Visit to the stroke rehabilitation unit of a teaching hospital. Its own engineers run clinical trials and want a pneumatic rehabilitation glove for the right hand, for patients who can't open and close the hand themselves. They need 25 a year and will service them. Mid-priced: trial money, but counted.

**The hand.** Glove size 9. Joint spacing from the knuckle: index and ring 38 and 22 mm, middle 41 and 25, little 30 and 19, thumb 30.

**What it must do**
- Bend finger knuckles and middle joints at least 65°, end joints 35°, both thumb joints 45°. Close in 2 s, each digit alone or all together.
- Hold a 1 kg object in the whole hand.
- Some patients have raised flexor tone and need the same range. A clenched hand can't be pushed through a closed opening.
- The therapist sets the wrist between 10° back and 20° forward, and swings the thumb through 35°. Both must stay as set.

**Limits**
- Hard parts on the forearm end within 270 mm of the wrist axis, so that the elbow bends.
- At most 750 g, worn and held together.
- The patient's free hand holds the controls: 160 x 70 x 55 mm at most.
- No electrical parts on the treated arm. No electrical fault may exceed the force that the therapist has set. Stop or power loss must let the hand open.
- The hand's lining washes at 60 °C; everything else wipes clean.
- The ethics board will ask for an assessment to IEC 60601-1.

**On site.** Air at 0.5 MPa through 4 mm hose. An isolated 12 V medical adapter with a 5.5 x 2.1 mm plug, centre positive, of which we may use 3.2 W.

**Our side.** Machining, sheet metal, welding, 3D printing and a sewing room in house; regular suppliers for castings, mouldings, extrusions, plating and circuit boards.

**Design reasoning**

## What 1 kg asks of a finger

With a friction coefficient of 0.3 and two sides gripping, 1 kg needs 9.8 / (2 x 0.3) = 16 N a side, or 4.1 N at each of four fingertips. The middle finger is the longest. Its pad lies 80 mm from the knuckle, 39 mm from the middle joint and 14 mm from the end joint, so the joints need 0.33, 0.16 and 0.06 N m.

## Where the air does its work

| Choice | Taken | Rejected | Why it loses |
|---|---|---|---|
| Actuator | Braided air muscles on the forearm, pulling tendons | Air cylinders | 72 N at 0.5 MPa needs 144 mm², so a 16 mm bore; at roughly 100 g each, five take 500 of the 750 g |
| | | Inflated bending chambers on the fingers | Pressurised rubber and a hose on every finger, which then has to grip past them |
| Travel | Tendon round a sheave in the muscle's end | Tendon tied to the muscle | Twice the muscle length, see below |
| Wrist crossing | Coiled sheaths | Bare tendons over pulleys | 20 mm off the axis, a 37° swing changes the tendon by 13 mm |
| Digits | Cloth stalls; the patient's joints are the hinges | Hinged shells | A hinge 5 mm off the joint slides 6.4 mm on the skin in 80° |
| Opening | Shock cords on the back | A second set of muscles | At a stop or power loss all muscles vent, and nothing would open the hand |

## 47 mm of tendon from a 110 mm bladder

Closing the longest finger takes about 47 mm of tendon, reserve included (estimate, to be tested). A muscle tied straight to it would need a bladder of about 220 mm to contract by the same 21 %. With 54 mm of plugs and ends that is about 270 mm: the whole limit, with no room for the sheath to turn. The sheave doubles the travel and halves the pull.

I expect a muscle to pull 225 N at its start, 145 N at 11 mm and 65 N at 23 mm. About 300° of bend in a PTFE-lined sheath passes e^(-0.05 x 5.2) = 0.77, say three quarters. The palm then gets 84 N with the finger open, 54 N half shut and 24 N in the fist.

| Middle finger, half shut | Tendon gives | Cord takes | Left | Needed |
|---|---|---|---|---|
| Knuckle | 54 N x 19 mm = 1.0 N m | 0.2 | 0.8 | 0.33 |
| Middle joint | 54 N x 11.5 mm = 0.62 N m | 0.16 | 0.46 | 0.16 |
| End joint | 54 N x 8.7 mm = 0.47 N m | 0.16 | 0.31 | 0.06 |

In the fist the middle joint has 24 N x 11 mm = 0.27 N m against about 0.2 from the cord. The fist closes, but lightly. The thumb's knuckle should give about 0.5 N m, or 11 N at its pad; the palm takes the rest of the grip.

The tendon is a 0.5 mm UHMWPE line of 350 N, doubled. At 112 N each strand carries 56 N, a sixth of its strength. Five muscles pull 1,125 N between the anchor bracket and the guide block. A 1 mm rib on the cuff takes it at each: about 14 MPa behind and 16 MPa in front, where printed PA12 bears about 45, so the screws only hold the blocks down. The pull runs 11 mm above the cuff and tips the bracket: 1,125 N x 11 / 16 = 770 N, or about 190 N on each of its four screws. The grip of their inserts is to be tested.

## Stalls that bend with the patient

Each joint has its own tube of coated stretch knit, sewn to the next on the bone. Over the middle and end joints the back is slit through 160° and gapes. A nylon thimble takes the tendon's bight in a notch in its nose, without a knot. Its thrust would drive it down the finger, so two stainless stays carry it past the end joint to a padded ring on the bone behind. The cord slides through studs on the back, and its whole length shares the travel.

## Letting a clenched hand in

The sheaths end in a palm plate. As a fixed bridge it would make the closed opening that the brief rules out, so it is a door: hinged on a 3 mm pin at the little finger's side and held by a thumb screw on the other. It is 6.6 mm thick, which leaves 1.4 mm of nylon between the 3.8 mm ferrule bores and the hand. Half shut, five sheaths push it with at most 5 x 54 = 270 N. The hinge knuckle and a rib on the hand plate take this on their faces; their strength in bending is still to be worked out.

Wrist and thumb base turn on brass bushes and are held by squeezed rubber washers. The wrist must carry about 1.2 N m (1 kg at 90 mm, and the hand); I expect 3.5 N m. Lugs end both swings.

## The box in the free hand

All electrical parts sit here: five 3/2 valves on a manifold, a pressure sensor for each muscle, two boards and a mushroom stop. Eight keys choose digits, order, speed and direction. The valves vent when unpowered, and the cords then open the hand. A relieving regulator on the inlet, locked by the therapist, caps the pressure mechanically. A watchdog drops the valve relay if the controller hangs.

Five 4 mm hoses loop back from the muscles, gather behind the cuff and run along the back of the forearm and down to the box, tied in five places.

## Pieces at 25 a year

Moulds for more than a dozen different nylon shapes would never pay, so these are powder printed.

| Pieces | Material | Process and what it asks |
|---|---|---|
| Cuff, bracket, guide block, band, hand plate, cover, palm plate, thumb base, thimbles, end sleeves, cord clamp, sensor frame, cases | PA12 | Powder printed; walls 0.8 mm and up, tunnels open at both ends for blowing out |
| Stall tubes, palm cover, flaps | Coated stretch knit | Laser cut, sewn or glued |
| Tip caps; tip cushions | Silicone; neoprene | Pressed in simple moulds |
| Anchor rings | Stainless 304 | Cut from strip, formed on a mandrel |
| Studs | Stainless 304 | Turned, cross-drilled |
| Muscle plugs, tail spools | 6061-T6 | Turned, then milled or drilled |
| Manifold | 6061-T6 | Milled from bar |
| Ferrules, bushes; sheaves | Brass; phosphor bronze | Turned |
| Bladders | Silicone tube | Cut to length |
| Pads; friction washers | Closed-cell foam, neoprene; NBR | Cut from sheet; cuff pads formed |
| Straps and their tabs; circuit boards | Webbing; FR4 | Cut to length; etched and soldered |

Bought: braid, ceramic eyes, valves, sensors, regulator, fittings, switches, liner glove and fasteners.

## Building and servicing

1. Bind each muscle, pin in its sheave with a draw thread round it, and fit the sleeve.
2. Screw bracket and guide block to the cuff, slide the muscles in from the elbow end, and fit the band and pads.
3. Build each digit from the tip back and sew it to the hand plate or thumb base.
4. Join hand and cuff at the wrist, lay the cords and fit the cover.
5. Fit sheaths and palm plate, draw the tendons in from the thimbles, knot them at the spools, then sew on the flaps.
6. Build the control box and connect the hoses.

To change a muscle, take off its hose, the band, the stop screw and the set screw, and untie the tendon at its spool; the muscle slides out toward the elbow. The spool also takes up slack in 2 mm steps.

## Check against the brief

| Target | Verdict |
|---|---|
| Size 9, joint spacing | Met as drawn: index and ring 38 and 22 mm, middle 41 and 25, little 30 and 19, thumb 30 |
| Joint travel 65 / 35 / 45° | Met in the layout for a relaxed hand: at least 75, 42 and 55°. Missed by the thumb with its base swung fully in: it meets the side of the hand after about two thirds of its travel; we ask the unit whether that will do |
| Same range with flexor tone | Missed: a stronger cord pulls the straight middle joint open with 1.8 x 7.7 N x 14 mm = 0.19 N m, which must be set against the patients' measured tone, and the finger then stops short of a fist. Longer bladders must close it: the muscles end 214 mm from the wrist axis, so the limit leaves about 55 mm; length to be worked out |
| Closing in 2 s | To be tested; the valves' 0.4 mm seats set it |
| Digits alone or together | Met, one valve each |
| 1 kg in the hand | Enough on paper half shut; missed near the full fist, where the middle joint keeps about 0.07 of the 0.16 N m needed. With the cord's share that takes 0.36 N m / 11 mm x 2 / 0.75 = 87 N, and the stronger cord alone takes as much (1.8 x 0.2 N m), so the new bladders must pull 100 N there, not 65 |
| Wrist 10 / 20°, thumb 35° | Met: 12 / 25° and 40°; holding torque to be tested |
| Clenched hand goes in | Missed: the palm door opens, with the thumb base set wide, but each finger must still be straightened into its closed stall. Tubes, rings and liner glove must open lengthwise to take a bent finger; the closure is to be worked out and tested |
| Hard parts within 270 mm | Met by all that is fixed to the arm: 243 mm; the soft hoses, with their first tie, loop about 33 mm farther. At 276 mm a hard tie would miss, so this one is of soft silicone; the next, a hard one, stays within 248 mm |
| 750 g | Estimate 600 g; to be weighed |
| Controls 160 x 70 x 55 mm | Met: 141 x 58 x 48 mm with regulator and buttons |
| No electrical parts on the arm | Met |
| Faults, stop, power loss | Met by layout; each fault to be tried |
| Air hose and plug on site | Met: 4 mm push-in on the regulator, 5.5 x 2.1 mm jack; centre positive to be checked in the wiring |
| 12 V, 3.2 W | Not shown. Valves 2.5 W, the rest about 0.7 W: no reserve, and 12 V x 0.27 A makes 3.24 W. The valves must hold on a reduced current; to be measured |
| Washing and wiping | Lining met; pads met with closed-cell foam, where felt would soak up liquid; missed for the straps, the shock cords, the muscles' braids and the tendons, which do soak it up. They need coated straps with buckles in place of their hook pile, coated tendons (friction in the sheaths to be tested) and covers over the muscles and cords |
| IEC 60601-1 | To be assessed |
| Cost | Not costed; the price of a glove at 25 a year is to be worked out before release |

**Trade-offs and open points**
- A hand that stays stiffly open leaves 84 N in every tendon. For such patients the regulator stays at 0.35 MPa or less, which brings the palm plate back to 5 x 84 x 0.7 = 294 N. Even then the palm plate and hand plate will give by some millimetres; how far is to be tested. A hand may also stiffen at 0.5 MPa, so palm plate, hinge and rib must be strengthened to bear 5 x 84 = 420 N.
- The thumb's tendon has to be reset when its base is moved.
- Sensor and watchdog pinouts must be checked against data sheets before the boards are ordered.

## Not yet in the model that follows

- Needed before release: opening stalls and liner glove, stronger palm plate, hinge and rib, longer bladders, wipeable straps, cords, muscles and tendons, a reduced holding current for the valves, the unit's word on the thumb

design.py (build123d, millimetres) builds the pieces and their assembly, and ends with product, the parts list, where each made piece names the folder of its shop programs. Its other words: bodies: what moves as one, the first standing still; joins: how the copies of a body hold; joints: a tree, each at 0 in the pose drawn; stops: copies that meet at the end of a range; couples: gears, screws, belts and cables; cables: drawn only; order: each copy with the way it comes from, and how far; show: about six seconds of the product at work; stands: false if it is held, hung or bolted down; mounted: what a wall, door or bench holds; slings: cloth or cord fast to two bodies; yearly: how many are made in a year; spec: the ratings, loads, sizes and flows of such a product; drives: what moves each axis; tools: tool points with their payload. Part 1 of 4:

FILE: design.py
"""Pneumatic rehabilitation glove for the right hand.

Five air muscles on a forearm cuff pull tendons that run round the wrist to the palm and close five soft finger stalls;
shock cords on the back open them. The patient wears a washable liner glove in it, and the palm plate swings open to let the hand in.
The forearm lies along +x with the wrist axis at x = 0, the thumb is up and the back of the hand faces -y.
"""
import math
from collections import namedtuple
from functools import cache
from itertools import accumulate, pairwise

from build123d import *


ARM_HEIGHT = 328
SEAT_GAP = 0.05  # between printed faces that lie on one another

# ---- Cuff. Rows: x, back (y), lowest and highest z, widest line (y), fullness (2 is an ellipse)
CUFF_ROWS = [(-248, -48, -48, 48, 0, 2), (-215, -51, -51, 51, 0, 2), (-183, -52, -53, 53, 0, 2),
             (-150, -48, -51, 51, 0, 2), (-118, -43, -47, 47, 0, 2), (-85, -39, -44, 44, 0, 2),
             (-53, -36, -42, 42, 0, 2), (-20, -35, -42, 42, 0, 2), (12, -37, -44, 44, 0, 2)]
CUFF_WALL = 2
# Seen along z: x, y, corner radius
CUFF_OUTLINE = [(-243, -60, 0), (-243, -32, 40), (-190, 36, 30), (-110, 31, 200), (-45, 25, 200), (-26, 23, 10),
                (-10, 8, 6), (3, 4, 4), (3, -60, 0)]
CUFF_BOSS_D = 7
# The sheaths pass round the wrist in a tunnel between the cuff and an inner wall: x, angles, room, wall and rib
TUNNEL_X, TUNNEL_ANGLES, TUNNEL_H, TUNNEL_WALL, TUNNEL_RIB, TUNNEL_MOUTH = (-42, -13), (-108, 46), 3, 1, 1.4, -84
LINER_EDGE = -8  # how far round the arm the foam pads reach (y)
Liner = namedtuple("Liner", "x depth thickness top", defaults=(60,))
LINERS = {"Elbow pad": Liner((-228, -196), CUFF_WALL, 3), "Forearm pad": Liner((-180, -82), CUFF_WALL, 3),
          "Front pad": Liner((-54, -44), CUFF_WALL, 3), "Wrist pad": Liner((-41, -17), CUFF_WALL + TUNNEL_H + TUNNEL_WALL, 2, 21)}

# ---- Air muscles. Angles run from the back of the arm toward the thumb; stations run from a barrel's rear face
DIGITS = ("little", "ring", "middle", "index", "thumb")  # from the top muscle down, so that no sheaths cross
BARREL_X, BARREL_R, BARREL_FIRST, BARREL_PITCH = -169, 63, 68, 24
NOSE_X, NOSE_RADII, NOSE_FIRST, NOSE_PITCH = -45, (46, 44, 43, 43, 44), 43, 17.5
BARREL_D, BARREL_L, BARREL_BORE, BARREL_MOUTH = 20.5, 32, 11.5, 17.6
SADDLE_X, SADDLE_T, SADDLE_SCREW_X = (-201, -172), 2.2, -188
ANCHOR_FLANGE_D, ANCHOR_FLANGE, ANCHOR_D, ANCHOR_L, ANCHOR_CHAMFER = 13.6, 2.5, 11.2, 8, 0.5
ANCHOR_GROOVE_AT, ANCHOR_GROOVE_W, ANCHOR_GROOVE_D = 4.5, 3.2, 9.6  # for the set screw
PLUG_THREAD, PLUG_PITCH, PLUG_THREAD_FROM, PLUG_THREAD_TO = 6, 1, -7, 9
BARB_BORE, PLUG_BORE, PLUG_BORE_FROM = 2, 3, -2
BARB_D, BARB_RIDGE, BARB_END = 3, 3.5, -14
BRAID_FROM, BRAID_TO = 13, 136
GROOVE_W, LAND_W = 4.5, 2  # each plug has one groove for the braid and one for the bladder
GROOVE_D, MID_LAND_D, END_LAND_D, PLUG_D = 6.1, 7.2, 6.4, 8
BLADDER_ID, BLADDER_OD = 6, 7  # silicone of 30 Shore A
BLADDER_ENDS = (BRAID_FROM + GROOVE_W + LAND_W, BRAID_TO - GROOVE_W - LAND_W)
BRAID_OD, BRAID_T = 8.6, 0.5
BINDING_ID, BINDING_T, BINDING_W = 6.9, 0.35, 3  # drawn a fifth into the bladder's wall
PULL_END, PULL_CHAMFER, STOP_AT = 150, 0.6, 140
# The tendon runs round a sheave in the pull plug: twice the muscle's travel at half its pull
PIN_AT, PIN_D, PIN_HOLE, FORK_W, FORK_FROM = 146.4, 2, 2.1, 3, 142.5
SHEAVE_D, SHEAVE_W, SHEAVE_ROOT_D, SHEAVE_GROOVE = 7, 2.7, 5, 1.5
TENDON_D = 0.5  # braided UHMWPE line of 350 N, doubled
TENDON_RUN = (SHEAVE_ROOT_D + TENDON_D) / 2
SLEEVE_FROM, SLEEVE_TAPER, SLEEVE_TO, SLEEVE_D, SLEEVE_NOSE_D, SLEEVE_SLOT = 122, 148, 151.5, 11, 10, (7.6, 1.8)
STOP_THREAD, STOP_HEAD_D, STOP_SEAT = 2.5, 4.5, 5  # cap screw of class 12.9 with thread lock; it ends the stroke
GUIDE_FROM, GUIDE_TO, GUIDE_BORE, GUIDE_D = 111, 146, 11.5, 14.2
BELL_TO, BELL_BORE, BELL_D = 118.5, 14, 16  # the braid has swollen to 13 mm as it leaves the guide's bell mouth
GUIDE_BASE_X, GUIDE_BASE_T, GUIDE_SCREWS = (-90, -54), 2.2, [(-58, 65), (-58, -47)]
# Two ribs on the cuff take the muscles' pull off the screws: x, and from angle to angle
SADDLE_KEY, GUIDE_KEY, KEY_H, KEY_PLAY = ((-180, -176), (-26, 66)), ((-84, -80), (-42, 60)), 1, 0.5
NOZZLE_FROM, NOZZLE_TO, NOZZLE_D, NOZZLE_ROOF = 152.5, 168, 10.4, -0.6
# The tendon's tails are knotted through the flange of a spool on the nozzle, and wound three turns or more. The spool's square foot stands in
# an eight-pointed socket: lifted and turned by one point, it takes in or lets out 2 mm, for slack or a shorter travel
TAIL_AT, TAIL_SEAT, TAIL_BOSS_D, TAIL_WAY_D, SOCKET_PLAY = 163, 3.2, 11.4, 2.2, 0.3
SPOOL_D, SPOOL_SQUARE, SPOOL_WAIST_D, SPOOL_BORE, KNOT_HOLE_D, KNOT_HOLE_AT = 8.5, 6.2, 4.5, 2.7, 1.2, 2.9
SPOOL_FOOT, SPOOL_FLANGE, SPOOL_H = 1.8, 3.3, 4.1
# A brass ferrule is crimped on each end of a sheath, and bears on a wall of the nylon; the sheath's liner runs through its floor
FERRULE_D, FERRULE_L, FERRULE_BORE, FERRULE_SOCKET, FERRULE_DEPTH = 3.5, 8, 1.6, 2.5, 7
FERRULE_PLAY, THRUST_WALL, THRUST_HOLE = 0.3, 1.6, 1.6
NOZZLE_KNEE = NOZZLE_FROM + THRUST_WALL + FERRULE_L
SHEATH_D, SHEATH_HOLE = 2.4, 3  # coiled stainless wire with a PTFE liner of 1.2 bore and a nylon jacket
SHEATH_BEND, SHEATH_RUN = 8, 17  # a sheath's radius as it leaves its nozzle, and its straight run into the tunnel
SHEATH_DIVES = dict(zip(DIGITS, ((38, 64), (46, 65), (54, 68), (61, 74), (65, 82))))  # how far aside, and through what angle
SHEATH_EXIT_X, SHEATH_EXIT_PITCH, SHEATH_EXIT = -16.5, 3.1, -100  # where they leave the tunnel
# From there each sheath stands in a free bow, which takes up the wrist's swing: the crown of the first, and the step to the next
SHEATH_BOW, SHEATH_BOW_STEP = (-10, 18.5, -32.5), (-2, 0.2, 2.4)
BAND_X, BAND_T, BAND_ROOM, BAND_OVERHANG, BAND_BLEND = (-93, -53), 1.6, 8.4, 7, 7
BAND_FEET, BAND_SCREWS = (97, -76), [(-70, 88), (-70, -68)]

# ---- Wrist and hand
PLATE_ROWS = [(-8, -29.5, -37.5, 37.5, 0, 2), (6, -30, -39, 39, 0, 2), (20, -28, -40.5, 40.5, 1, 2.2),
              (34, -25, -43, 42, 3, 2.7), (48, -22.5, -46, 44.5, 5, 3), (64, -20, -48, 46, 6, 3.1)]
PIPING_X, PIPING_H = (3.5, 5.5), 0.7
PLATE_WALL = 2.2
PLATE_OUTLINE = [(-7, -40, 0), (-7, 7, 6), (26, 9, 10), (44, 6.5, 10), (66, 6.5, 0), (66, -40, 0)]
COVER_ROWS = [(2, -38, -44, 52, 3, 2.2), (26, -36.5, -46, 55, 5, 2.3), (49, -31.5, -50.5, 55, 8, 2.7),
              (73, -25, -52, 54, 9, 2.8), (96, -19.5, -51, 50, 10, 3)]
COVER_WALL = 1.6
COVER_OUTLINE = [(29, -42, 0), (20, -16, 60), (9, 5, 4), (40, 9, 20), (93, 8, 6), (93, -42, 0)]
THUMB_NOTCH = [(22, 30, 0), (27, 5, 3), (35, -2, 8), (48, -8, 12), (64, -4, 10), (68, 12, 0), (68, 30, 0)]
COVER_SCREWS, COVER_BOSS_D = [(49, 21), (47, -2.5), (38, -25)], 9  # x, z; from the inside
OVAL_X, OVAL_Z, OVAL_SIZE, OVAL_TOP, OVAL_SEAM_W, OVAL_SEAM_DEPTH = 20, 2, (26, 30), -30.2, 1, 0.6
VENTS = [[(13, 27, 0), (25, 24, 1), (25, 31, 1)], [(15, -21, 0), (25, -28, 1), (25, -19, 1)]]  # x, z, corner radius
CLAMP_SIZE, CLAMP_T = (16, 17), 2.6
# Shock cord of 3 mm, drawn as thin as its stretch makes it: 6 N at 15 %, 12 N at 50 %, 20 N at 100 %, 120 % at most.
# For a finger with flexor tone the eyes also pass a cord of 4 mm, which pulls 1.8 times as much
CORD_D, CORD_STOP_D, CORD_STOP_L = 2.4, 4.8, 2.4
CORD_LANES = {"index": 6.3, "middle": 3.7, "ring": -3.7, "little": -6.3}  # under the clamp
CHANNEL_AT, CHANNEL_W, CHANNEL_DEPTH, BITE_D, BITE_AT = 5, 5.4, 1.8, 1, 3
RIDGE_GAP = 5  # under the clamp the ridge between the channels is open, where the insert is set
# The wrist and the thumb base are set by hand: a screw with a locking patch draws eye, rubber washer and boss together
WRIST_Z, WRIST_SWING = 42, (-12, 25)
LUG_W, WRIST_LUG_X, THUMB_LUG_X, THUMB_LUG_AT = 7, (9.4, 12.4), (10.4, 13.4), -75  # each runs in a notch, and ends the swing
# Near 0 the thumb closes on the side of the index, as on a key; swung out, its pad meets the fingers
THUMB_PIVOT, THUMB_SWING = (24, 2, 43), (-2, 38)
EYE_D, EYE_T, EYE_BORE, WRIST_EAR_D, WRIST_BOSS_D, EAR_SKIRT = 20, 3, 6.4, 24, 18, 1.75
WRIST_EAR_TRIM = [(-9.5, 8.6), (4, 9.2, 2), (8, 14), (-6, 14)]  # clear of the wrist strap
WASHERS = {"Wrist washer": (11, 17), "Thumb washer": (11, 19)}  # inside and outside
FRICTION_T, FRICTION_SQUEEZED = 1.5, 1.25
BOSS_H, PILOT_DEPTH, NUT_SEAT, NUT_FLANGE_D, NUT_FLANGE_T, NUT_L = 5, 0.9, 4, 9, 0.8, 3
PIVOT_PAD_D, PIVOT_PAD_T = 16, 1
BUSH_D, BUSH_FLANGE_D, BUSH_FLANGE_T, BUSH_BORE, BUSH_PILOT, BUSH_SINK = 6, 11, 1.2, 3.4, 0.5, 6.8

# ---- Digits. Each runs along its x from the wearer's knuckle, with its back toward -y
# A stall has one tube of coated stretch knit over each joint. The tubes are sewn together on the bones, where they don't stretch
CLOTH_T, LAP, SEAM_GAP, BACK_FLAT, BACK_CORNER = 0.5, 10, 0.2, 8, 2
# Over the middle and end joints the back is slit from side to side: it gapes over the glove as the joint bends
SLIT_W, SLIT_ANGLE = 0.5, 160
SLIT_TIE_ANGLE = 2  # thread-thin ties keep a slit shut while the tube is formed and sewn, and are snipped afterwards
# The first tube is open behind the finger's web, and ends in a tongue that is sewn to the hand plate
TONGUE_X, TONGUE_ANGLE, SHOULDER_X, SHOULDER_ANGLE, WEB_SLOPE, WEB_Y = (-29, -19), 21, -8, 48, 1.2, 2
STITCH_D, STITCH_PITCH, BUTTONHOLE_D = 1.5, 4.4, 7.3
CAP_FROM, CAP_T, CAP_NOSE, TIP_FROM, TIP_WALL, TIP_END_WALL = 7, 0.8, 18, 3, 1, 2
CAP_STRETCH = 0.2  # a cap is moulded so much a side under its shell
PAD_SLOT_W, PAD_SLOT_TO, NOTCH_W, NOTCH_DEPTH = 8, 18, 1, 1
# A cushion in the thimble's nose takes the pulp, and leaves the nail free: length, thickness at rim and nose, and its edge (y)
CUSHION_L, CUSHION_RIM, CUSHION_T, CUSHION_EDGE = 12, 0.6, 2.5, -2
CUSHION_DRAFT = 5  # the edge leans toward the pad from rim to nose, and the mould's halves shut on that slope
# Two stays lead the thimble's thrust past the end joint into a padded split ring, which seats on the swell of the joint behind
ANCHOR_RING_T, ANCHOR_RING_W, ANCHOR_RING_GAP, ANCHOR_RING_BEND, RING_PAD_T = 0.3, 8, 60, 1.2, 1
RING_STITCHES, RING_STITCH_D = (42, 54), 1  # angles from the palm side
STAY_W, STAY_HOLE, STAY_PLAY, EAR_T, STAY_RIVET_D, STAY_RIVET_HEAD, STAY_RIVET_FLARE = 6, 2.2, 0.05, 0.8, 2, (3.6, 0.25), 2.8
# A stud: its post, its flange, how deep that lies under the outside, and its collar
Stud = namedtuple("Stud", "d flange_d grip collar_d")
STUDS = {"Cord stud": Stud(6, 9, CLOTH_T, 7.6), "Tip stud": Stud(5.6, 7.2, 2.7, 0)}
STUD_H, STUD_ROUND, STUD_COLLAR_H, STUD_FLANGE_T, STUD_BORE, STUD_PLAY = 5.4, 0.6, 0.4, 0.4, 2.5, 0.2
# The cord slides through the studs' polished eyes, so that its whole length shares the travel of the joints
STUD_EYE_D, STUD_EYE_MOUTH, STUD_EYE_AT = 3.4, 4.2, 2.6
GUIDE_EYE_D, GUIDE_EYE_L, GUIDE_EYE_BORE, GUIDE_EYE_ANGLE, GUIDE_EYE_SINK = 3.5, 4, 1.5, 50, 0.1  # on the palm side
SEAT_T, KNUCKLE_PAD, KNUCKLE_PAD_R, SEAT_FROM, SEAT_W = 2.4, (12, 12, 2), 3, -35, 16
SEAT_Z = {"index": -1.5, "middle": 0, "ring": 0, "little": 2}  # clear of the side walls and the cover
CORD_EYE_D, CORD_EYE_OD, CORD_EYE_L, CORD_EYE_X = 3.6, 6, 4, -30
SADDLE_FROM, SADDLE_TO, SADDLE_WALL, SADDLE_SKEW, THUMB_EYE_T = -14, 1, 3.2, -20, 4.8  # on the thumb's metacarpal
# The neck from the thumb base's eye to its saddle, from above and from the side
NECK_PLAN, NECK_ROUND = [(0, -9.5), (18, -0.5, 8), (25.5, 8.5, 3), (21, 16, 3), (0, 9.5)], 1.8
NECK_SIDE = [(9, THUMB_EYE_T, 4), (-1, THUMB_EYE_T), (-1, 0), (27, 0), (27, 12), (17, 12, 6)]

# A tip: its length, its bore, its studs, and how far aside from them its joint bends
Tip = namedtuple("Tip", "length bore studs turn")
TIPS = {"Tip shell": Tip(27, 18, (11, 19.5), 4), "Small tip shell": Tip(25, 15.5, (10.6, 19), 1), "Thumb tip shell": Tip(27, 21, (11, 19.5), 40)}
RING_PADS = {"Tip shell": "Ring pad", "Small tip shell": "Small ring pad", "Thumb tip shell": "Thumb ring pad"}
# A stall: its bones, where the stud stands on each, the travel of its joints, its web, its tongue's end, its tubes, its ring and its tip
Stall = namedtuple("Stall", "bones studs travel web root tubes ring tip")
FINGER = Stall((38, 22), (25, 11), (80, 80, 45), 20, TONGUE_X[0], ("Knuckle tube", "Middle tube", "End tube"), "Anchor ring", "Tip shell")
STALLS = {
    "index": FINGER, "ring": FINGER._replace(travel=(77, 78, 42)),
    "middle": FINGER._replace(bones=(41, 25), tubes=("Knuckle tube", "Long middle tube", "Long end tube"), ring="Long anchor ring"),
    "little": FINGER._replace(bones=(30, 19), studs=(21, 10.5), travel=(75, 78, 42), web=16, ring="Small anchor ring", tip="Small tip shell",
                              tubes=("Small knuckle tube", "Small middle tube", "Small end tube")),
    "thumb": Stall((30,), (11,), (55, 55), 6, -7, ("Thumb tube", "Thumb end tube"), "Thumb anchor ring", "Thumb tip shell"),
}
# Knuckles: place, lean toward the palm, splay toward the thumb
KNUCKLES = {"index": ((77, 2, 34.4), 8, 1), "middle": ((81, -2, 9.8), 6, 0),
            "ring": ((74, 0, -14.4), 9, 0), "little": ((65, 6, -37.6), 11, 0)}
THUMB_KNUCKLE, THUMB_RISE, THUMB_SPREAD = (44, 28, 52), 22, 31  # its studs stand on top, 40 degrees from the plane in which it bends
# A digit bends so far aside from its row of studs: the fingers converge, and the thumb's pad faces them
PRONATIONS = {"thumb": TIPS["Thumb tip shell"].turn, "index": 7, "middle": 4, "ring": 3, "little": 1}

# ---- Glove: a thin washable knit, which the patient pulls on first. Rows: x, lean of the section, lowest and highest z,
# the y of its back and of its palm behind each finger, and the depth of the dips between the knuckles
GLOVE_T, GLOVE_LANES = 0.3, (0.105, 0.355, 0.615, 0.885)
GLOVE_ROWS = [(-10, 0, -33, 33, (-13, -24, -24.5, -14), (11, 18, 18, 12), 0), (8, 0, -34.5, 34.5, (-14, -24.5, -25, -15), (13, 18, 18, 15), 0),
              (24, 0, -37, 36.1, (-12, -20.5, -21.5, -14), (14.5, 15, 15, 14.5), 0), (40, 3, -40.5, 37.9, (-8, -15.5, -17, -12), (16, 15.2, 15, 12.8), 0),
              (56, 7, -43, 40.3, (-5.4, -13.5, -15, -10.2), (16.5, 15.2, 15, 12.2), 3.2),
              (71.5, 10, -47.5, 45.3, (-3.4, -11.5, -14, -8.5), (18, 15.2, 14.5, 14.5), 6.5)]
# The ball of the thumb, from inside the hand to the thumb's knuckle, as seen from there: centre, lean, radius
THENAR = [((-33, 17, -5.5), -40, 8.5), ((-18, 7, 3.2), -25, 10), ((-4, 0.5, 0), 0, 11.4)]

# ---- Palm plate: it lies behind the palm's crease
PALM_ARCH, PALM_T, PALM_PAD_T, PALM_WAY_D = ((22.5, -50), (17.5, 5), (20, 50)), 6.6, 2, 3.2  # y, z of its skin side
PALM_REAR = [(20, -40.5, 2), (20, 6, 10), (27, 21, 1.5), (35.5, 16.6, 2), (40, 24, 10), (46.5, 33, 0)]  # x, z
PALM_FRONT = [(63, 33, 0), (65, 24, 10), (67.5, 15, 6), (67.5, 3, 6), (59, -7, 6), (59, -21, 6), (50, -30, 4), (50, -40.5, 1)]
Sheet = namedtuple("Sheet", "low thickness top")
PALM_SHEETS = {"Palm pad": Sheet(-PALM_PAD_T, PALM_PAD_T, 29), "Palm cover": Sheet(PALM_T, CLOTH_T, PALM_REAR[-1][1])}
# Where each tendon leaves it: x, z, heading toward the thumb; and where its sheath comes in at the heel: z, heading
PALM_MOUTHS = {"little": (50, -36, 0), "ring": (59, -14.4, 0), "middle": (67.5, 9.8, 0), "index": (63.6, 29, 16), "thumb": (31, 19, 62)}
PALM_HEELS = {"little": (-36, 0), "ring": (-30.5, 18), "middle": (-24, 32), "index": (-16, 44), "thumb": (-6, 56)}
HEEL_RELIEF_Z, HEEL_RELIEF_D, HEEL_RELIEF_DEPTH = 0.5, 4, 2  # it blunts the lip where the thumb's tunnel grazes the heel
WINDOW_FROM = 3  # a ferrule is laid in through a window behind its bore, which is then filled with epoxy
# The tendon leaves by a flared ceramic eyelet: bore, radius of the flare, shank, flange
EYELET_BORE, EYELET_FLARE, EYELET_D, EYELET_L, EYELET_FLANGE_D, EYELET_FLANGE_T = 1.2, 2, 3, 2, 5.6, 1.2
# It is hinged on the little finger's side: y and z of the pin, and the x between which the three knuckles lie
HINGE_AT, HINGE_X, HINGE_D, HINGE_PIN_D, HINGE_PLAY = (22, -45), (22, 28, 43, 52), 8, 3, 0.2
# The rail under the hinge: y, rear end (x, z), front end (x, z), thickness
RAIL = [(-10, (24, -38.8), (43, -43.3), 2.6), (-4, (7, -39.4), (45, -42.9), 3.4), (4, (12.5, -39.5), (49, -44.8), 4),
        (11, (16, -40.2), (50, -45.2), 4.4), (20, (25, -45), (49, -45), 6)]
# On the thumb's side its forked leg lies between two ribs of a post, under a thumb screw; it may stand 3 mm open for a thick hand
LEG_X, LEG_Z, LEG_END, LEG_PLAY = (52, 67), (47.4, 50.4), -3, 0.2
LEG_KNEE, LEG_KNEE_R, LEG_STEP, LEG_BLEND = 7, 32, 3, 12
LATCH_AT, LATCH_HEAD, POST_T = (59, 2), (10, 5), 5
POST_SLOPE_FROM, POST_SLOPE = 71, 20  # the post's underside rises over the index knuckle
RIB_FRONT, RIB_RELIEF_AT, RIB_RELIEF_D = 78, (65.5, 9.3), 6  # the front rib and its rounded root
RIB_NOSE = [(RIB_FRONT, 7, 6), (73, 15, 3), (66, 15, 0)]  # x, y
POST_OUTLINE = [(38, -10, 0), (70, -10, 6), (RIB_FRONT, -4, 3), *RIB_NOSE, (50, 7, 1), (46, 0, 3), (38, -7.5, 0)]
RIB_OUTLINE = [(48, -6, 1), (72, -6, 2), (RIB_FRONT, -3, 2), *RIB_NOSE, (53, 0, 0), (50, 0, 1)]
# A flap lies over each finger's tendon, from the plate to the stall, and widens as the tendon's legs part
FLAP_W, FLAP_LAP, FLAP_BEND, FLAP_Z = (8, 17), 4, 4, {"index": 30.5, "middle": 9.8, "ring": -14.4, "little": -36.5}

# ---- Straps
STRAP_W, STRAP_T, TAB_T, HOOK_PILE = 20, 1.5, 1, 0.1
TAB_TAIL, TAB_REACH, STRAP_TAIL = 9, 13, 8
TAB_SEAM, TAB_SEAM_W, TAB_SEAM_DEPTH = [(4, -8), (-7, -8), (-7, 8), (4, 8)], 0.6, 0.25  # the stitched seam round the rivet: x, z
LOOP_WIRE, LOOP_PITCH, LOOP_W = 3, 10, 21
RIVET_HEAD_D, RIVET_HEAD_H, RIVET_D, RIVET_HOLE, RIVET_GRIP, RIVET_FLARE_D = 8, 1.3, 3, 3.3, 5, 5
# A strap lies in a plane: its x at the tab, turn about z and lean about y; the y of its two rivets; the angle
# at which its loop hangs; the two arcs (y, z, radius; y, z) in which it passes the palm side; its width, its
# shift along the arm, and how far the seat of its fixed end is raised
Strap = namedtuple("Strap", "on x turn lean tab_y end_y hang upper lower width shift end_rise", defaults=(STRAP_W, 0, 0))
STRAPS = {
    "Elbow strap": Strap("cuff", -153, 0, 0, 5, 6, 15, (12, 8, 41.5), (10, -9)),
    "Forearm strap": Strap("cuff", -37, 0, 0, -11, 2, 24, (4, 9, 33), (6, -12)),
    "Wrist strap": Strap("cover", 21, 32, 0, -5, 0, 21, (8, 12, 26), (12, -25), end_rise=1.2),
    "Palm strap": Strap("cover", 82, 18, 18, -5, 10, 30, (26.6, 28.6, 6.5), (38.6, -53.5), 10, -5, 1.2),  # narrow, and behind the palm's crease
}

# ---- Hoses: the way of the bundle from its first tie, and the points of that way that carry a tie
HOSE_D, BUNDLE_R, BUNDLE_TURN, TIE_W, TIE_T = 4, 3.5, 216, 3.6, 1
BUNDLE = [(-269, -57, 41), (-268, -71, 47), (-255, -94, 47), (-241, -103, 38), (-230, -100, 11), (-208, -96, -8),
          (-175, -88, -29), (-142, -77, -41), (-111, -68, -40), (-85, -62, -35), (-68, -56, -53), (-62, -50, -101)]
TIES, TIE_TURN = (0, 3, 5, 7, 9), 90  # the first is soft, as it reaches past the 270 mm for hard parts
HOSE_LOOPS = [[(-236, -21, 68), (-263, -23, 43)], [(-226, -46, 53), (-257, -38, 42)], [(-224, -65, 27), (-259, -43, 26)],
              [(-231, -71, 3), (-262, -43, 16)], [(-240, -60, -20), (-260, -46, 4)]]
SUPPLY_HOSE = [(-109, -84, -319), (-109, -114, -324), (-110, -146, -326)]

# ---- Valve pendant, which the wearer's free hand holds: x across, z up
PENDANT_AT, PENDANT_TURN = (-41, -48, -324), 29
CHANNEL_PITCH = 10.5
MANIFOLD_HALF, MANIFOLD_T, MANIFOLD_H, DRILL_ANGLE = 27, 14.5, 26, 140
GALLERY_Y, GALLERY_Z, GALLERY_END, OUTLET_FOOT = 9, 7, 22.5, 12
PORT_THREAD, PORT_DRILL, PORT_THREAD_L = 5, 4.2, 5  # M5 ports for push-in fittings
VALVE_PORTS, VALVE_PORT_D, VALVE_SCREWS, VALVE_TAP_L = (7.5, 13.5), 1.5, (3, 18), 4
VALVE_W, VALVE_BASE_T, VALVE_COIL_T, VALVE_BASE_H, VALVE_H = 10, 6.5, 10, 21, 37
FITTING_D, FITTING_L, FITTING_THREAD_L = 8, 17, 3.5
SENSOR_Z, SENSOR_SIZE, SENSOR_H, SENSOR_PORT_D, SENSOR_PORT_L = 14.5, 7, 3.5, 3, 5.5
RING_CORD, RING_SEAT_D, RING_SEAT_DEPTH, SENSOR_HOLE = 1.5, 5.4, 2.1, 3.5
FRAME_T, FRAME_Z, BOARD_SCREW_Z, BOARD_TAP_L = 6, (9.5, 26), 23, 7
BOARD_X, BOARD_Z, BOARD_T, BOARD_R, BOARD_HOLE = (-27, 69), (-1, 39), 1.6, 2, 2.7
# Four keyed sockets in the open bay beside the manifold: x and z of pin 1, and the angle of the row
SOCKETS = {"power": (60, 4, 0), "panel": (39, 4, 0), "valves": (32, 15, 90), "keys": (42, 12, 0)}
SOCKET_PITCH, PLUG_H, WIRE_D, BOARD_POSTS = 2, 5, 1, ((36.5, 11), (64, 11), (36.5, 35))
CASE_X, CASE_Y, CASE_Z, CASE_WALL, CASE_R = (-37, 79), (-17, 26.2), (-4, 43), 1.5, 6
CASE_SCREWS, CASE_BOSS_D, CASE_LIP = [(-32, 36), (-32, 18), (74, 37), (74, 1)], 7.5, 1.5
# At each screw a spigot of the back stands in a socket of the front. Spigots and holes (ISO 273 coarse) have room for the printed halves' scatter
CASE_SPIGOT_D, CASE_SOCKET_D, CASE_SCREW_HOLE, CASE_COUNTERBORE = 5, 5.6, 3.1, 5.5
STOP_BUTTON, START_BUTTON, FORCE_KNOB, JACK = (61, 26), (35, 6), (36, 28), (0, 10.8)  # x, z on the front; y, z on the side
BUZZER, GRILLE_SLOT, GRILLE_SLOTS, GRILLE_PITCH = (30.5, 5), (2, 8), 5, 3.2
STOP_BUSH_D, BUTTON_BUSH_D, DIAL_TICKS, DIAL_SWEEP = 16, 7, 6, 280
# A relieving regulator on the inlet, which the therapist sets for the patient and locks: no fault of a valve, a transistor, a sensor
# or the program gives a muscle more. Its body's axis and its hose collar from the inlet, and the sizes of body, knob and gauge
REGULATOR_AT, REGULATOR_L, REGULATOR_D, REGULATOR_HALF, LIMIT_KNOB, GAUGE = 18, 33, 15, 9, (11, 12), (11, 16)
LIMIT_THREAD, LIMIT_PITCH, LIMIT_STEM = 5, 0.5, 6  # the knob's adjusting screw, which loads the diaphragm's spring
# A board of keys behind the front. Under each hose a key takes that digit in or leaves it out; the lower keys are "together or in turn",
# "slow or fast" and "close or open" (held: repeat). Each has its lamp, and at power-on every digit is left out
KEY_ROWS, KEY_BODY, KEY_CAP, LAMP_RISE, LAMP_D, LAMP_L = ((26, 5), (10.5, 3)), (6, 3.5), (6, 7), 6, 2, 4.2
KEY_BOARD_X, KEY_BOARD_Z, KEY_BOARD_Y, KEY_BOARD_T, KEY_BOARD_HOLE = (-27, 27), (0, 37), -10.6, 1, 2.2
KEY_SCREW_Z, KEY_BOSS_D, KEY_INSERT_L, KEY_SOCKET_Z = (3.5, 19), 5.4, 3, 15


# ---------------------------------------------------------------- shapes and places that several pieces use

def tan(degrees):
    return math.tan(math.radians(degrees))


def polar(x, radius, angle):
    """A point round the forearm, at an angle from its back toward the thumb."""
    return Vector(x, -radius * math.cos(math.radians(angle)), radius * math.sin(math.radians(angle)))


def spot(place, x=0, y=0, z=0):
    return (place * Pos(x, y, z)).position


def way(place, x=0, y=0, z=0):
    return spot(place, x, y, z) - place.position


def rod(start, end, d, end_d=None):
    plane, length = Plane(start, z_dir=Vector(end) - Vector(start)), (Vector(end) - Vector(start)).length
    return Solid.make_cone(d / 2, end_d / 2, length, plane) if end_d else Solid.make_cylinder(d / 2, length, plane)


def peg(place, d, z0, z1):
    """A cylinder along the z of a place."""
    return rod(spot(place, z=z0), spot(place, z=z1), d)


def block(x, y, z, place=Location()):
    return place * Solid.make_box(x[1] - x[0], y[1] - y[0], z[1] - z[0], Plane((x[0], y[0], z[0])))


def outline(corners, plane=Plane.XY):
    """A polygon; a corner's third number is its radius."""
    with BuildSketch() as sketch:
        with BuildLine():
            Polyline([corner[:2] for corner in corners], close=True)
        make_face()
        for x, y, radius in (corner for corner in corners if len(corner) > 2 and corner[2]):
            fillet(sketch.vertices().sort_by_distance((x, y, 0))[0], radius)
    return plane * sketch.sketch


def turned(profile):
    """A solid about z from its half section (radius, z)."""
    with BuildPart() as part:
        revolve(outline(profile, Plane.XZ), Axis.Z)
    return part.part


def lathed(one_end, other_end, bore=0):
    """A turned piece from the outlines of its two ends, each from its face to the largest diameter."""
    return turned([(bore / 2, one_end[0][1]), *one_end, *other_end[::-1], (bore / 2, other_end[0][1])])


def tube(inner, outer, z0, z1):
    return turned([(inner / 2, z0), (outer / 2, z0), (outer / 2, z1), (inner / 2, z1)])


def oval(row, grow):
    x, back, low, high, mid, fullness = row
    bulge = lambda v: math.copysign(abs(v) ** (2 / fullness), v) if abs(v) > 1e-9 else 0
    turns = [k * math.tau / 24 for k in range(24)]
    points = [(x, mid + (mid - back + grow) * bulge(math.cos(t)),
               (low + high) / 2 + ((high - low) / 2 + grow) * bulge(math.sin(t))) for t in turns]
    return Wire([Edge.make_spline([Vector(p) for p in points], periodic=True, parameters=list(range(len(points) + 1)))])


@cache
def skin(name, grow=0):
    """The full body that the cuff, the hand plate or the cover is cut from."""
    rows = {"cuff": CUFF_ROWS, "plate": PLATE_ROWS, "cover": COVER_ROWS}[name]
    return Solid.make_loft([oval(row, grow) for row in rows])


def surface(body, start, toward):
    """The place where a ray first meets a body, with z along the normal there."""
    point, normal = min(body.find_intersection_points(Axis(start, toward)), key=lambda hit: (hit[0] - Vector(start)).length)
    return Plane(point, z_dir=normal if normal.dot(Vector(toward)) < 0 else -normal).location


@cache
def on_cuff(x, angle):
    return surface(skin("cuff"), polar(x, 100, angle), -polar(0, 1, angle))


def sector(x, rear, front):
    """A wedge round the forearm, between two angles at each of two x."""
    def fan(at, angles):
        rim = [polar(at, 100, angles[0] + (angles[1] - angles[0]) * k / 4) for k in range(5)]
        return Wire.make_polygon([polar(at, 10, sum(angles) / 2), *rim])
    return Solid.make_loft([fan(x[0], rear), fan(x[1], front)], ruled=True)


def key_rib(key, rear=0, front=0, room=0):
    """A rib on the cuff or, with room round it, its groove."""
    (x0, x1), (first, last) = key
    angles = (first - 20 * room, last + 20 * room)
    return skin("cuff", KEY_H + room) & sector((x0 - rear, x1 + front), angles, angles)


# ---------------------------------------------------------------- layout

BARREL_ANGLES = [BARREL_FIRST - k * BARREL_PITCH for k in range(len(DIGITS))]
NOSE_ANGLES = [NOSE_FIRST - k * NOSE_PITCH for k in range(len(DIGITS))]


def muscle_place(k):
    """z along the muscle from the barrel's rear face, x away from the arm."""
    mouth, nose = polar(BARREL_X, BARREL_R, BARREL_ANGLES[k]), polar(NOSE_X, NOSE_RADII[k], NOSE_ANGLES[k])
    along, out = (nose - mouth).normalized(), polar(0, 1, NOSE_ANGLES[k] + (BARREL_ANGLES[k] - NOSE_ANGLES[k]) / 5)
    return Plane(mouth - along * BARREL_L, x_dir=out - along * out.dot(along), z_dir=along).location


def dive(digit, share=1):
    """A place on the bend of a sheath in its nozzle, z along the sheath."""
    aside, angle = SHEATH_DIVES[digit]
    knee = MUSCLES[digit] * Pos(-TENDON_RUN, 0, NOZZLE_KNEE) * Rot(Z=-aside)
    return knee * Pos(-SHEATH_BEND, 0, 0) * Rot(Y=-angle * share) * Pos(SHEATH_BEND, 0, 0)


MUSCLES = {digit: muscle_place(k) for k, digit in enumerate(DIGITS)}
SET_SCREWS = {digit: place * Pos(BARREL_D / 2, 0, ANCHOR_GROOVE_AT) * Rot(Y=90) for digit, place in MUSCLES.items()}
TAIL_SPOOL, NOZZLE_SEAT = Pos(TAIL_SEAT, 0, TAIL_AT) * Rot(Y=90), Pos(-TENDON_RUN, 0, NOZZLE_FROM + THRUST_WALL)
TAIL_WAY = [spot(TAIL_SPOOL, 0, (SPOOL_WAIST_D + TENDON_D) / 2, (SPOOL_FOOT + SPOOL_FLANGE) / 2), Vector(TENDON_RUN + TENDON_D, 0, SLEEVE_TO)]
SADDLE_SEATS = [on_cuff(SADDLE_SCREW_X, (a + b) / 2 + (a - NOSE_ANGLES[k]) / 8) for k, (a, b) in enumerate(pairwise(BARREL_ANGLES))]
GUIDE_SEATS = [on_cuff(*at) for at in GUIDE_SCREWS]
BAND_SEATS = [on_cuff(*at) for at in BAND_SCREWS]
CUFF_SEATS = SADDLE_SEATS + GUIDE_SEATS + BAND_SEATS

WRIST_PIVOTS = [Pos(0, 0, WRIST_Z), Pos(0, 0, -WRIST_Z) * Rot(X=180)]
PIVOTS = [*WRIST_PIVOTS, Pos(THUMB_PIVOT)]
PIVOT_WASHERS = ["Wrist washer", "Wrist washer", "Thumb washer"]
EYE_TOP = FRICTION_SQUEEZED + EYE_T
OVAL = Plane((OVAL_X, OVAL_TOP, OVAL_Z), x_dir=(1, 0, 0), z_dir=(0, -1, 0)).location

ROOTS = {digit: Pos(at) * Rot(Y=-splay) * Rot(Z=lean) for digit, (at, lean, splay) in KNUCKLES.items()}
ROOTS["thumb"] = Pos(THUMB_KNUCKLE) * Rot(Z=THUMB_SPREAD) * Rot(Y=-THUMB_RISE) * Rot(X=-90)
FINGERS = tuple(KNUCKLES)
# Stations of a digit's joints, and of the studs in the middle of its laps
HINGES = {digit: list(accumulate(stall.bones, initial=0)) for digit, stall in STALLS.items()}
LAPS = {digit: [hinge + stud for hinge, stud in zip(HINGES[digit], stall.studs)] for digit, stall in STALLS.items()}
# z along the joints' axes, y toward the pad
BENDING = {digit: root * Rot(X=-PRONATIONS[digit]) for digit, root in ROOTS.items()}
END_JOINTS = {digit: root * Pos(HINGES[digit][-1], 0, 0) * Rot(X=-TIPS[STALLS[digit].tip].turn) for digit, root in ROOTS.items()}
DIGIT_JOINTS = {digit: [*(BENDING[digit] * Pos(x, 0, 0) for x in HINGES[digit][:-1]), END_JOINTS[digit]] for digit in ROOTS}

# A cloth tube: its ends, its bore, how far the flanges of the studs raise its back, its stud, the web of a first tube,
# and the station of the slit in the others, with its turn aside
Tube = namedtuple("Tube", "start end bore rise stud web slit turn")


def tube_sizes(digit, k):
    """The first tube laps over the second; the last butts on the one before."""
    stall, laps = STALLS[digit], LAPS[digit]
    layers, tip = len(laps) - k, TIPS[stall.tip]
    start = laps[k - 1] + (-LAP if layers else LAP) / 2 if k else stall.root
    return Tube(start, laps[k] + LAP / 2 if layers else HINGES[digit][-1] + CAP_FROM, tip.bore + 2 * TIP_WALL + 2 * CLOTH_T * max(layers, 1),
                STUD_FLANGE_T * layers, laps[k] if layers else None, None if k else stall.web, HINGES[digit][k], 0 if layers else tip.turn)


TUBES = {name: tube_sizes(digit, k) for digit, stall in STALLS.items() for k, name in enumerate(stall.tubes)}


def guide_eyes(digit, k):
    """The two eyes on a bone, z along the digit. Those of a finger's first bone stand at its web."""
    size = TUBES[STALLS[digit].tubes[k]]
    shift = (LAP - GUIDE_EYE_L) / 2 * (1 if digit == "thumb" else k - 1)
    x = size.stud + shift if size.stud else size.end - GUIDE_EYE_L / 2
    radius = (size.bore + GUIDE_EYE_D) / 2 + CLOTH_T - GUIDE_EYE_SINK
    return [BENDING[digit] * Rot(X=side * GUIDE_EYE_ANGLE) * Pos(x, radius, 0) * Rot(Y=90) for side in (1, -1)]


PALM_ARC = Edge.make_three_point_arc(*((0, y, z) for y, z in PALM_ARCH))


def on_palm(x, z, height=PALM_T / 2):
    """A point so high over the palm plate's skin side."""
    centre = PALM_ARC.arc_center
    return Vector(x, centre.Y - math.sqrt((PALM_ARC.radius - height) ** 2 - (z - centre.Z) ** 2), z)


# Under the flanges of the eyelets and at the noses of the ferrules, z along the sheath
PALM_EYELETS = {digit: Pos(on_palm(x, z)) * Rot(Y=-90 - turn) for digit, (x, z, turn) in PALM_MOUTHS.items()}
PALM_SEATS = {digit: place * Pos(0, 0, EYELET_L + THRUST_WALL) for digit, place in PALM_EYELETS.items()}
PALM_HINGE, LATCH = Pos(0, *HINGE_AT) * Rot(Y=90), Pos(*LATCH_AT, LEG_Z[0])


def tendon_travel(digit):
    """What the free runs between the palm plate and the eyes shorten by as the digit closes, as the mean of both legs."""
    travel, mouths = 0, [PALM_EYELETS[digit].position] * 2
    for k, (pivot, angle) in enumerate(zip(DIGIT_JOINTS[digit], STALLS[digit].travel)):
        eyes = guide_eyes(digit, k)
        for mouth, eye in zip(mouths, eyes):
            closed = pivot * Rot(Z=angle) * pivot.inverse() * eye
            travel += ((spot(eye, z=-GUIDE_EYE_L / 2) - mouth).length - (spot(closed, z=-GUIDE_EYE_L / 2) - mouth).length) / 2
        mouths = [spot(eye, z=GUIDE_EYE_L / 2) for eye in eyes]
    return travel


STROKE_RESERVE = 1  # of tendon at the least: half a step of the spool
STROKES = {digit: math.ceil(tendon_travel(digit) + STROKE_RESERVE) / 2 for digit in DIGITS}


# ---------------------------------------------------------------- digits

def tube_route(name):
    """Round the digit from the seam on its palm side: x toward the palm. The back lies flat on the stud's flange."""
    size = TUBES[name]
    radius = (size.bore + CLOTH_T) / 2
    side, seam = (Vector(0, 0), radius), math.hypot(radius, 1)
    back = [(Vector(BACK_CORNER - radius - size.rise, across * BACK_FLAT / 2), BACK_CORNER) for across in (1, -1)]
    return belt((Vector(seam, SEAM_GAP / 2), 0), *([side, *back, side] if size.rise else [side]), (Vector(seam, -SEAM_GAP / 2), 0))


def slit_cuts(name):
    """From angle to angle, counted from the palm side."""
    size, bends = TUBES[name], tube_route(name)[1]
    ties = [math.degrees(math.atan2(point.Y, point.X)) % 360 for point in (before[1] + after[0] for before, after in pairwise(bends))]
    first = 180 - size.turn - SLIT_ANGLE / 2
    ends = [first, *(tie + side * SLIT_TIE_ANGLE / 2 for tie in ties for side in (-1, 1)), first + SLIT_ANGLE]
    return list(zip(ends[::2], ends[1::2])) if size.slit else []


def cloth_tube(name):
    size = TUBES[name]
    with BuildPart() as part:
        add(Plane.YZ.offset((size.start + size.end) / 2) * webbing(tube_route(name), CLOTH_T, size.end - size.start))
        if size.web:
            rear, far = TONGUE_X[0] - 1, size.bore / 2 + 3
            half = [(rear - 1, TONGUE_ANGLE), (TONGUE_X[1], TONGUE_ANGLE), (SHOULDER_X, SHOULDER_ANGLE), (size.end, SHOULDER_ANGLE)]
            with BuildPart(mode=Mode.SUBTRACT):
                extrude(outline([(rear, -far), (size.web - (far + WEB_Y) * WEB_SLOPE, -far), (size.web, WEB_Y), (size.web, far), (rear, far)]),
                        far, both=True)
                loft([outline([(x, side * rise * tan(angle)) for side in (1, -1) for x, angle in half[::side]], Plane.XZ.offset(WEB_Y + rise))
                      for rise in (1, far)], ruled=True, mode=Mode.SUBTRACT)
        if size.stud:
            add(rod((size.stud, 0, 0), (size.stud, -size.bore, 0), BUTTONHOLE_D), mode=Mode.SUBTRACT)
        for first, last in slit_cuts(name):
            with BuildSketch(Plane(Rot(X=first))), Locations((size.slit, size.bore / 2)):
                Rectangle(SLIT_W, size.bore / 2)
            revolve(axis=Axis.X, revolution_arc=last - first, mode=Mode.SUBTRACT)
    return part.part


def back_of(name):
    """The y of a tube's flat back, inside."""
    return -TUBES[name].bore / 2 - TUBES[name].rise


def tube_stud(name):
    """z out of the digit's back, x along the cord."""
    return Pos(TUBES[name].stud, back_of(name) - CLOTH_T, 0) * Rot(X=90)


def tip_studs(tip):
    places, radius = [], tip.bore / 2 + TIP_WALL + CAP_T
    for x in tip.studs:
        along = (x - tip.length + CAP_NOSE) / CAP_NOSE
        height = radius * math.sqrt(1 - along ** 2)
        places.append(Pos(x, -height, 0) * Rot(Z=math.degrees(math.atan(radius ** 2 * along / CAP_NOSE / height))) * Rot(X=90))
    return places


def fingertip(tip, under, start, end_under=None):
    """The round end of a digit, so far under the cap's outside."""
    radius, shoulder = tip.bore / 2 + TIP_WALL + CAP_T - under, tip.length - CAP_NOSE
    with BuildPart() as part:
        with BuildSketch():
            with Locations((shoulder, 0)):
                Ellipse(CAP_NOSE - (end_under or under), radius)
            split(bisect_by=Plane.YZ.offset(shoulder))
            if start < shoulder:
                with Locations((start, 0)):
                    Rectangle(shoulder - start, 2 * radius, align=(Align.MIN, Align.CENTER))
            split(bisect_by=Plane.XZ, keep=Keep.BOTTOM)
        revolve(axis=Axis.X)
    return part.part


def stay_seats(tip):
    """On the outside of a thimble's ears, about its joint, z outward."""
    return [Rot(X=side) * Pos(0, 0, tip.bore / 2 + EAR_T) for side in (0, 180)]


def tip_shell(name):
    """A thimble, slit under the pad so that it springs. The tendon's bight lies in the notch of its nose, and needs no knot."""
    tip, stud = TIPS[name], STUDS["Tip stud"]
    outside, floor, joint = fingertip(tip, CAP_T, TIP_FROM), -stud.grip - STUD_FLANGE_T, Rot(X=-tip.turn)
    shank, flare, room = STAY_RIVET_D / 2, STAY_RIVET_FLARE / 2, STAY_W / 2 + 0.4
    rivet_hole = turned([(0, 2), (room, 2), (room, 0), (shank, 0), (shank, flare - shank - EAR_T), (flare + 1, -EAR_T - 1), (0, -EAR_T - 1)])
    with BuildPart() as part:
        add([outside, rod((TIP_FROM, 0, 0), (CAP_FROM, 0, 0), tip.bore + 2 * (TIP_WALL + CLOTH_T))])
        with BuildSketch(Plane(joint)), Locations((TIP_FROM / 2, 0)):
            SlotCenterToCenter(TIP_FROM, STAY_W)
        extrude(amount=tip.bore / 2 + EAR_T, both=True)
        with BuildPart(mode=Mode.SUBTRACT):
            add(fingertip(tip, CAP_T + TIP_WALL, -STAY_W, CAP_T + TIP_END_WALL))
            add([block((-CAP_NOSE, CAP_NOSE), (-tip.bore, tip.bore), (floor, 5), place) & block((TIP_FROM, tip.length), (-20, 0), (-20, 20))
                 for place in tip_studs(tip)], mode=Mode.SUBTRACT)
        add([joint * seat * rivet_hole for seat in stay_seats(tip)], mode=Mode.SUBTRACT)
        for place in tip_studs(tip):
            add([peg(place, stud.d + STUD_PLAY, floor, 1), peg(place, stud.flange_d + STUD_PLAY, floor - 1, -stud.grip)], mode=Mode.SUBTRACT)
        with BuildSketch(Plane(joint * Plane.XZ.location)):
            SlotOverall(2 * PAD_SLOT_TO, PAD_SLOT_W)
        extrude(amount=-tip.bore, mode=Mode.SUBTRACT)
        add(block((tip.length - CAP_T - NOTCH_DEPTH, tip.length), (-NOTCH_W / 2, NOTCH_W / 2), (-tip.bore, tip.bore), joint), mode=Mode.SUBTRACT)
        add([peg(joint * Pos((TIP_FROM + CAP_FROM) / 2, 0, 0) * Rot(X=30 * k - 45), STITCH_D, 1, tip.bore) for k in range(10)], mode=Mode.SUBTRACT)
    return part.part


def cushion_body(tip, rim=0, nose=0):
    """What a cushion fills of its thimble or, so much further in, the room for the pulp."""
    with BuildPart() as part:
        add(fingertip(tip, CAP_T + TIP_WALL + rim, 0, CAP_T + TIP_END_WALL + nose))
        split(bisect_by=Plane.YZ.offset(tip.length - CUSHION_L))
        split(bisect_by=Plane((tip.length - CUSHION_L, CUSHION_EDGE, 0), z_dir=(-tan(CUSHION_DRAFT), 1, 0)))
    return part.part


def cushion(name):  # neoprene of 20 Shore A
    with BuildPart() as part:
        add(cushion_body(TIPS[name]))
        add(cushion_body(TIPS[name], CUSHION_RIM, CUSHION_T), mode=Mode.SUBTRACT)
    return part.part


def ring_radius(tip):
    """Of an anchor ring's outside."""
    return tip.bore / 2 + TIP_WALL + CLOTH_T

def ring_route(tip):
    """Round the digit from its gap on the palm side, with a flat for each stay."""
    radius, flat = ring_radius(tip) - ANCHOR_RING_T / 2, tip.bore / 2 + EAR_T + STAY_PLAY + ANCHOR_RING_T / 2
    arc, end = (Vector(0, 0), radius), Vector(math.hypot(radius, 0.5), 0)
    flats = [[(Vector(edge * STAY_W / 2, flat - ANCHOR_RING_BEND) * side, ANCHOR_RING_BEND) for edge in (1, -1)] for side in (1, -1)]
    return belt((end.rotate(Axis.Z, ANCHOR_RING_GAP / 2), 0), arc, *flats[0], arc, *flats[1], arc, (end.rotate(Axis.Z, -ANCHOR_RING_GAP / 2), 0))


def ring_station(digit):
    """The middle of the ring, from the end joint."""
    return LAPS[digit][-1] - HINGES[digit][-1]


def anchor_ring(digit):
    """It is squeezed to the finger's size at the fitting. Cloth and pad are glued to it, and two of the tendon's eyes are sewn through its holes."""
    tip, middle = TIPS[STALLS[digit].tip], ring_station(digit)
    with BuildPart() as part:
        add(Plane.YZ.offset(middle) * webbing(ring_route(tip), ANCHOR_RING_T, ANCHOR_RING_W))
        with BuildSketch(*(Plane(seat).offset(STAY_PLAY) for seat in stay_seats(tip))):
            Circle(STAY_W / 2)
            Rectangle(-middle - ANCHOR_RING_W / 2, STAY_W, align=(Align.MAX, Align.CENTER))
            Circle(STAY_HOLE / 2, mode=Mode.SUBTRACT)
        extrude(amount=ANCHOR_RING_T)
        add([peg(Pos(middle, 0, 0) * Rot(X=side * angle - 90), RING_STITCH_D, 1, tip.bore) for angle in RING_STITCHES for side in (1, -1)],
            mode=Mode.SUBTRACT)
    return part.part


def ring_pad_route(tip):
    radius = ring_radius(tip) - ANCHOR_RING_T - RING_PAD_T / 2
    end = Vector(math.hypot(radius, 1), 0)
    return belt((end.rotate(Axis.Z, ANCHOR_RING_GAP / 3), 0), (Vector(0, 0), radius), (end.rotate(Axis.Z, -ANCHOR_RING_GAP / 3), 0))


def ring_pad(name):
    return webbing(ring_pad_route(TIPS[name]), RING_PAD_T, LAP)


def make_stay_rivet():  # set flush in the ear, and loose in the stay
    shank, (head_d, head_h), neck = STAY_RIVET_D / 2, STAY_RIVET_HEAD, ANCHOR_RING_T + 2 * STAY_PLAY
    return turned([(0, neck + head_h), (head_d / 2 - 0.5, neck + head_h), (head_d / 2, neck + head_h / 2), (head_d / 2, neck), (shank, neck),
                   (shank, STAY_RIVET_FLARE / 2 - shank - EAR_T), (STAY_RIVET_FLARE / 2, -EAR_T), (0, -EAR_T)])


def cap(name):
    tip = TIPS[name]
    with BuildPart() as part:
        add(fingertip(tip, 0, CAP_FROM))
        add(fingertip(tip, CAP_T + CAP_STRETCH, 0), mode=Mode.SUBTRACT)
        add([peg(place, STUDS["Tip stud"].d, -3, 1) for place in tip_studs(tip)], mode=Mode.SUBTRACT)
    return part.part


def cord_eye(x, y, z, foot):
    """A lug with a round-edged hole along x, standing on the level y = foot."""
    with BuildPart() as part:
        with BuildSketch(Plane.YZ.offset(x)):
            with Locations((y, z)):
                Circle(CORD_EYE_OD / 2)
                Rectangle(foot - y, CORD_EYE_OD, align=(Align.MIN, Align.CENTER))
                Circle(CORD_EYE_D / 2, mode=Mode.SUBTRACT)
        extrude(amount=CORD_EYE_L / 2, both=True)
        fillet([edge for edge in part.edges() if edge.is_closed], 0.8)
    return part.part


THUMB_BACK = back_of("Thumb tube") - CLOTH_T
SADDLE_R = math.hypot(THUMB_BACK, BACK_FLAT / 2 + 1)


def seat_of(finger):
    """The y of the hand plate's underside over a finger's tongue and foam pad."""
    return back_of(STALLS[finger].tubes[0]) - CLOTH_T - KNUCKLE_PAD[2]


def eye_of(digit):
    """The eye that leads a cord onto its digit."""
    if digit == "thumb":
        return SADDLE_TO - 5, -SADDLE_R - SADDLE_WALL - CORD_EYE_D / 2 - 0.1, 0
    return CORD_EYE_X, seat_of(digit) - SEAT_T - CORD_EYE_D / 2 - 0.1, 2 * SEAT_Z[digit]


def lug_notch(pivot, swing, inner_d):
    """The room in which a lug swings."""
    flanks = [spot(Rot(Z=angle), x, side * LUG_W / 2) for angle, side in zip(swing, (-1, 1)) for x in (5, inner_d)[::side]]
    with BuildPart() as notch:
        extrude(outline([tuple(corner) for corner in flanks], Plane(pivot)), 8, both=True)
        add(peg(pivot, inner_d, -8, 8), mode=Mode.SUBTRACT)
    return notch.part


def make_thumb_base():
    """A saddle on the thumb's metacarpal, with the thumb's tube sewn under it. Two horns on its eye meet the hand plate's lug."""
    eye, outer = ROOTS["thumb"].inverse() * Pos(THUMB_PIVOT), SADDLE_R + SADDLE_WALL
    lug, seat = eye * Rot(Z=THUMB_LUG_AT), Plane(eye).offset(FRICTION_SQUEEZED)
    with BuildPart() as part:
        revolve(outline([(SADDLE_TO, SADDLE_R), (SADDLE_TO, SADDLE_R + 1), (SADDLE_TO - 2, outer, 3), (SADDLE_FROM, outer),
                         (SADDLE_FROM, SADDLE_R)]), Axis.X)
        add(block((SADDLE_FROM, SADDLE_TO), (-SADDLE_R - 0.2, THUMB_BACK), (-BACK_FLAT / 2 - 1.5, BACK_FLAT / 2 + 1.5)))
        split(bisect_by=Plane(Pos(SADDLE_FROM, 0, 0) * Rot(Z=THUMB_RISE) * Plane.YZ.location))
        split(bisect_by=Plane(Rot(X=SADDLE_SKEW) * Plane.XZ.location))
        with BuildPart() as neck:
            extrude(outline(NECK_PLAN, seat), NECK_SIDE[-1][1], dir=seat.z_dir)
            extrude(outline(NECK_SIDE, Plane(seat.location * Plane.XZ.location)), EYE_D, both=True, mode=Mode.INTERSECT)
            fillet([edge for edge in neck.edges() if min(seat.to_local_coords(edge @ end).Z for end in (0, 1)) > 1
                    and abs((edge % 0.5).dot(seat.y_dir)) < 0.999], NECK_ROUND)
            add(rod((SADDLE_FROM - 3, 0, 0), (10, 0, 0), 2 * SADDLE_R + 0.4), mode=Mode.SUBTRACT)
        with BuildSketch(Plane(lug * Rot(Z=-sum(THUMB_SWING) / 2)).offset(FRICTION_SQUEEZED)):
            Circle(THUMB_LUG_X[1] - 0.2)
            Polygon((0, 0), (10, -17), (20, 0), (10, 17), align=None, mode=Mode.INTERSECT)
            Circle(EYE_D / 2)
        extrude(amount=THUMB_EYE_T)
        add(cord_eye(*eye_of("thumb"), 1.2 - outer))
        add([peg(eye, EYE_BORE, 0, EYE_TOP + 1), peg(eye, BUSH_FLANGE_D + 0.6, EYE_TOP, EYE_TOP + 20),
             peg(eye, 3 * EYE_D, -2 * BOSS_H, FRICTION_SQUEEZED), lug_notch(lug, [-angle for angle in THUMB_SWING[::-1]], EYE_D)], mode=Mode.SUBTRACT)
        add([rod((x, 0, z), (x, -2 * outer, z), STITCH_D) for x in (-4.6, -1.8) for z in (-STITCH_PITCH, STITCH_PITCH)], mode=Mode.SUBTRACT)
    return part.part


def stud_ends(name):
    stud = STUDS[name]
    collar = [(stud.d / 2, STUD_COLLAR_H), (stud.collar_d / 2, STUD_COLLAR_H)] if stud.collar_d else []
    return ([(stud.d / 2, STUD_H, STUD_ROUND), *collar, ((stud.collar_d or stud.d) / 2, -stud.grip), (stud.flange_d / 2, -stud.grip)],
            [(stud.flange_d / 2, -stud.grip - STUD_FLANGE_T)])


def stud(name):
    """Pushed out from the inside, like a collar stud."""
    eye, rim, mouth = Pos(0, 0, STUD_EYE_AT) * Rot(Y=90), STUDS[name].d / 2, STUD_EYE_MOUTH / 2
    half = [(0, rim + 1), (mouth + 1, rim + 1), (STUD_EYE_D / 2, rim - mouth + STUD_EYE_D / 2)]
    with BuildPart() as part:
        add(Rot(Z=90) * lathed(*stud_ends(name)))
        add([eye * turned(half + [(r, -z) for r, z in half[::-1]]), peg(Location(), STUD_BORE, STUD_EYE_AT, STUD_H)], mode=Mode.SUBTRACT)
    return part.part


def make_cord_stud():
    return stud("Cord stud")


def make_tip_stud():
    return stud("Tip stud")


def make_knuckle_tube():
    return cloth_tube("Knuckle tube")


def make_small_knuckle_tube():
    return cloth_tube("Small knuckle tube")


def make_thumb_tube():
    return cloth_tube("Thumb tube")


def make_middle_tube():
    return cloth_tube("Middle tube")


def make_long_middle_tube():
    return cloth_tube("Long middle tube")


def make_small_middle_tube():
    return cloth_tube("Small middle tube")


def make_end_tube():
    return cloth_tube("End tube")


def make_long_end_tube():
    return cloth_tube("Long end tube")


def make_small_end_tube():
    return cloth_tube("Small end tube")


def make_thumb_end_tube():
    return cloth_tube("Thumb end tube")


def make_tip_shell():
    return tip_shell("Tip shell")


def make_small_tip_shell():
    return tip_shell("Small tip shell")


def make_thumb_tip_shell():
    return tip_shell("Thumb tip shell")


def make_tip_cap():
    return cap("Tip shell")


def make_small_tip_cap():
    return cap("Small tip shell")


def make_thumb_tip_cap():
    return cap("Thumb tip shell")


def make_tip_cushion():
    return cushion("Tip shell")


def make_small_tip_cushion():
    return cushion("Small tip shell")


def make_thumb_tip_cushion():
    return cushion("Thumb tip shell")


def make_anchor_ring():
    return anchor_ring("index")


def make_long_anchor_ring():
    return anchor_ring("middle")


def make_small_anchor_ring():
    return anchor_ring("little")


def make_thumb_anchor_ring():
    return anchor_ring("thumb")


def make_ring_pad():
    return ring_pad("Tip shell")


def make_small_ring_pad():
    return ring_pad("Small tip shell")


def make_thumb_ring_pad():
    return ring_pad("Thumb tip shell")
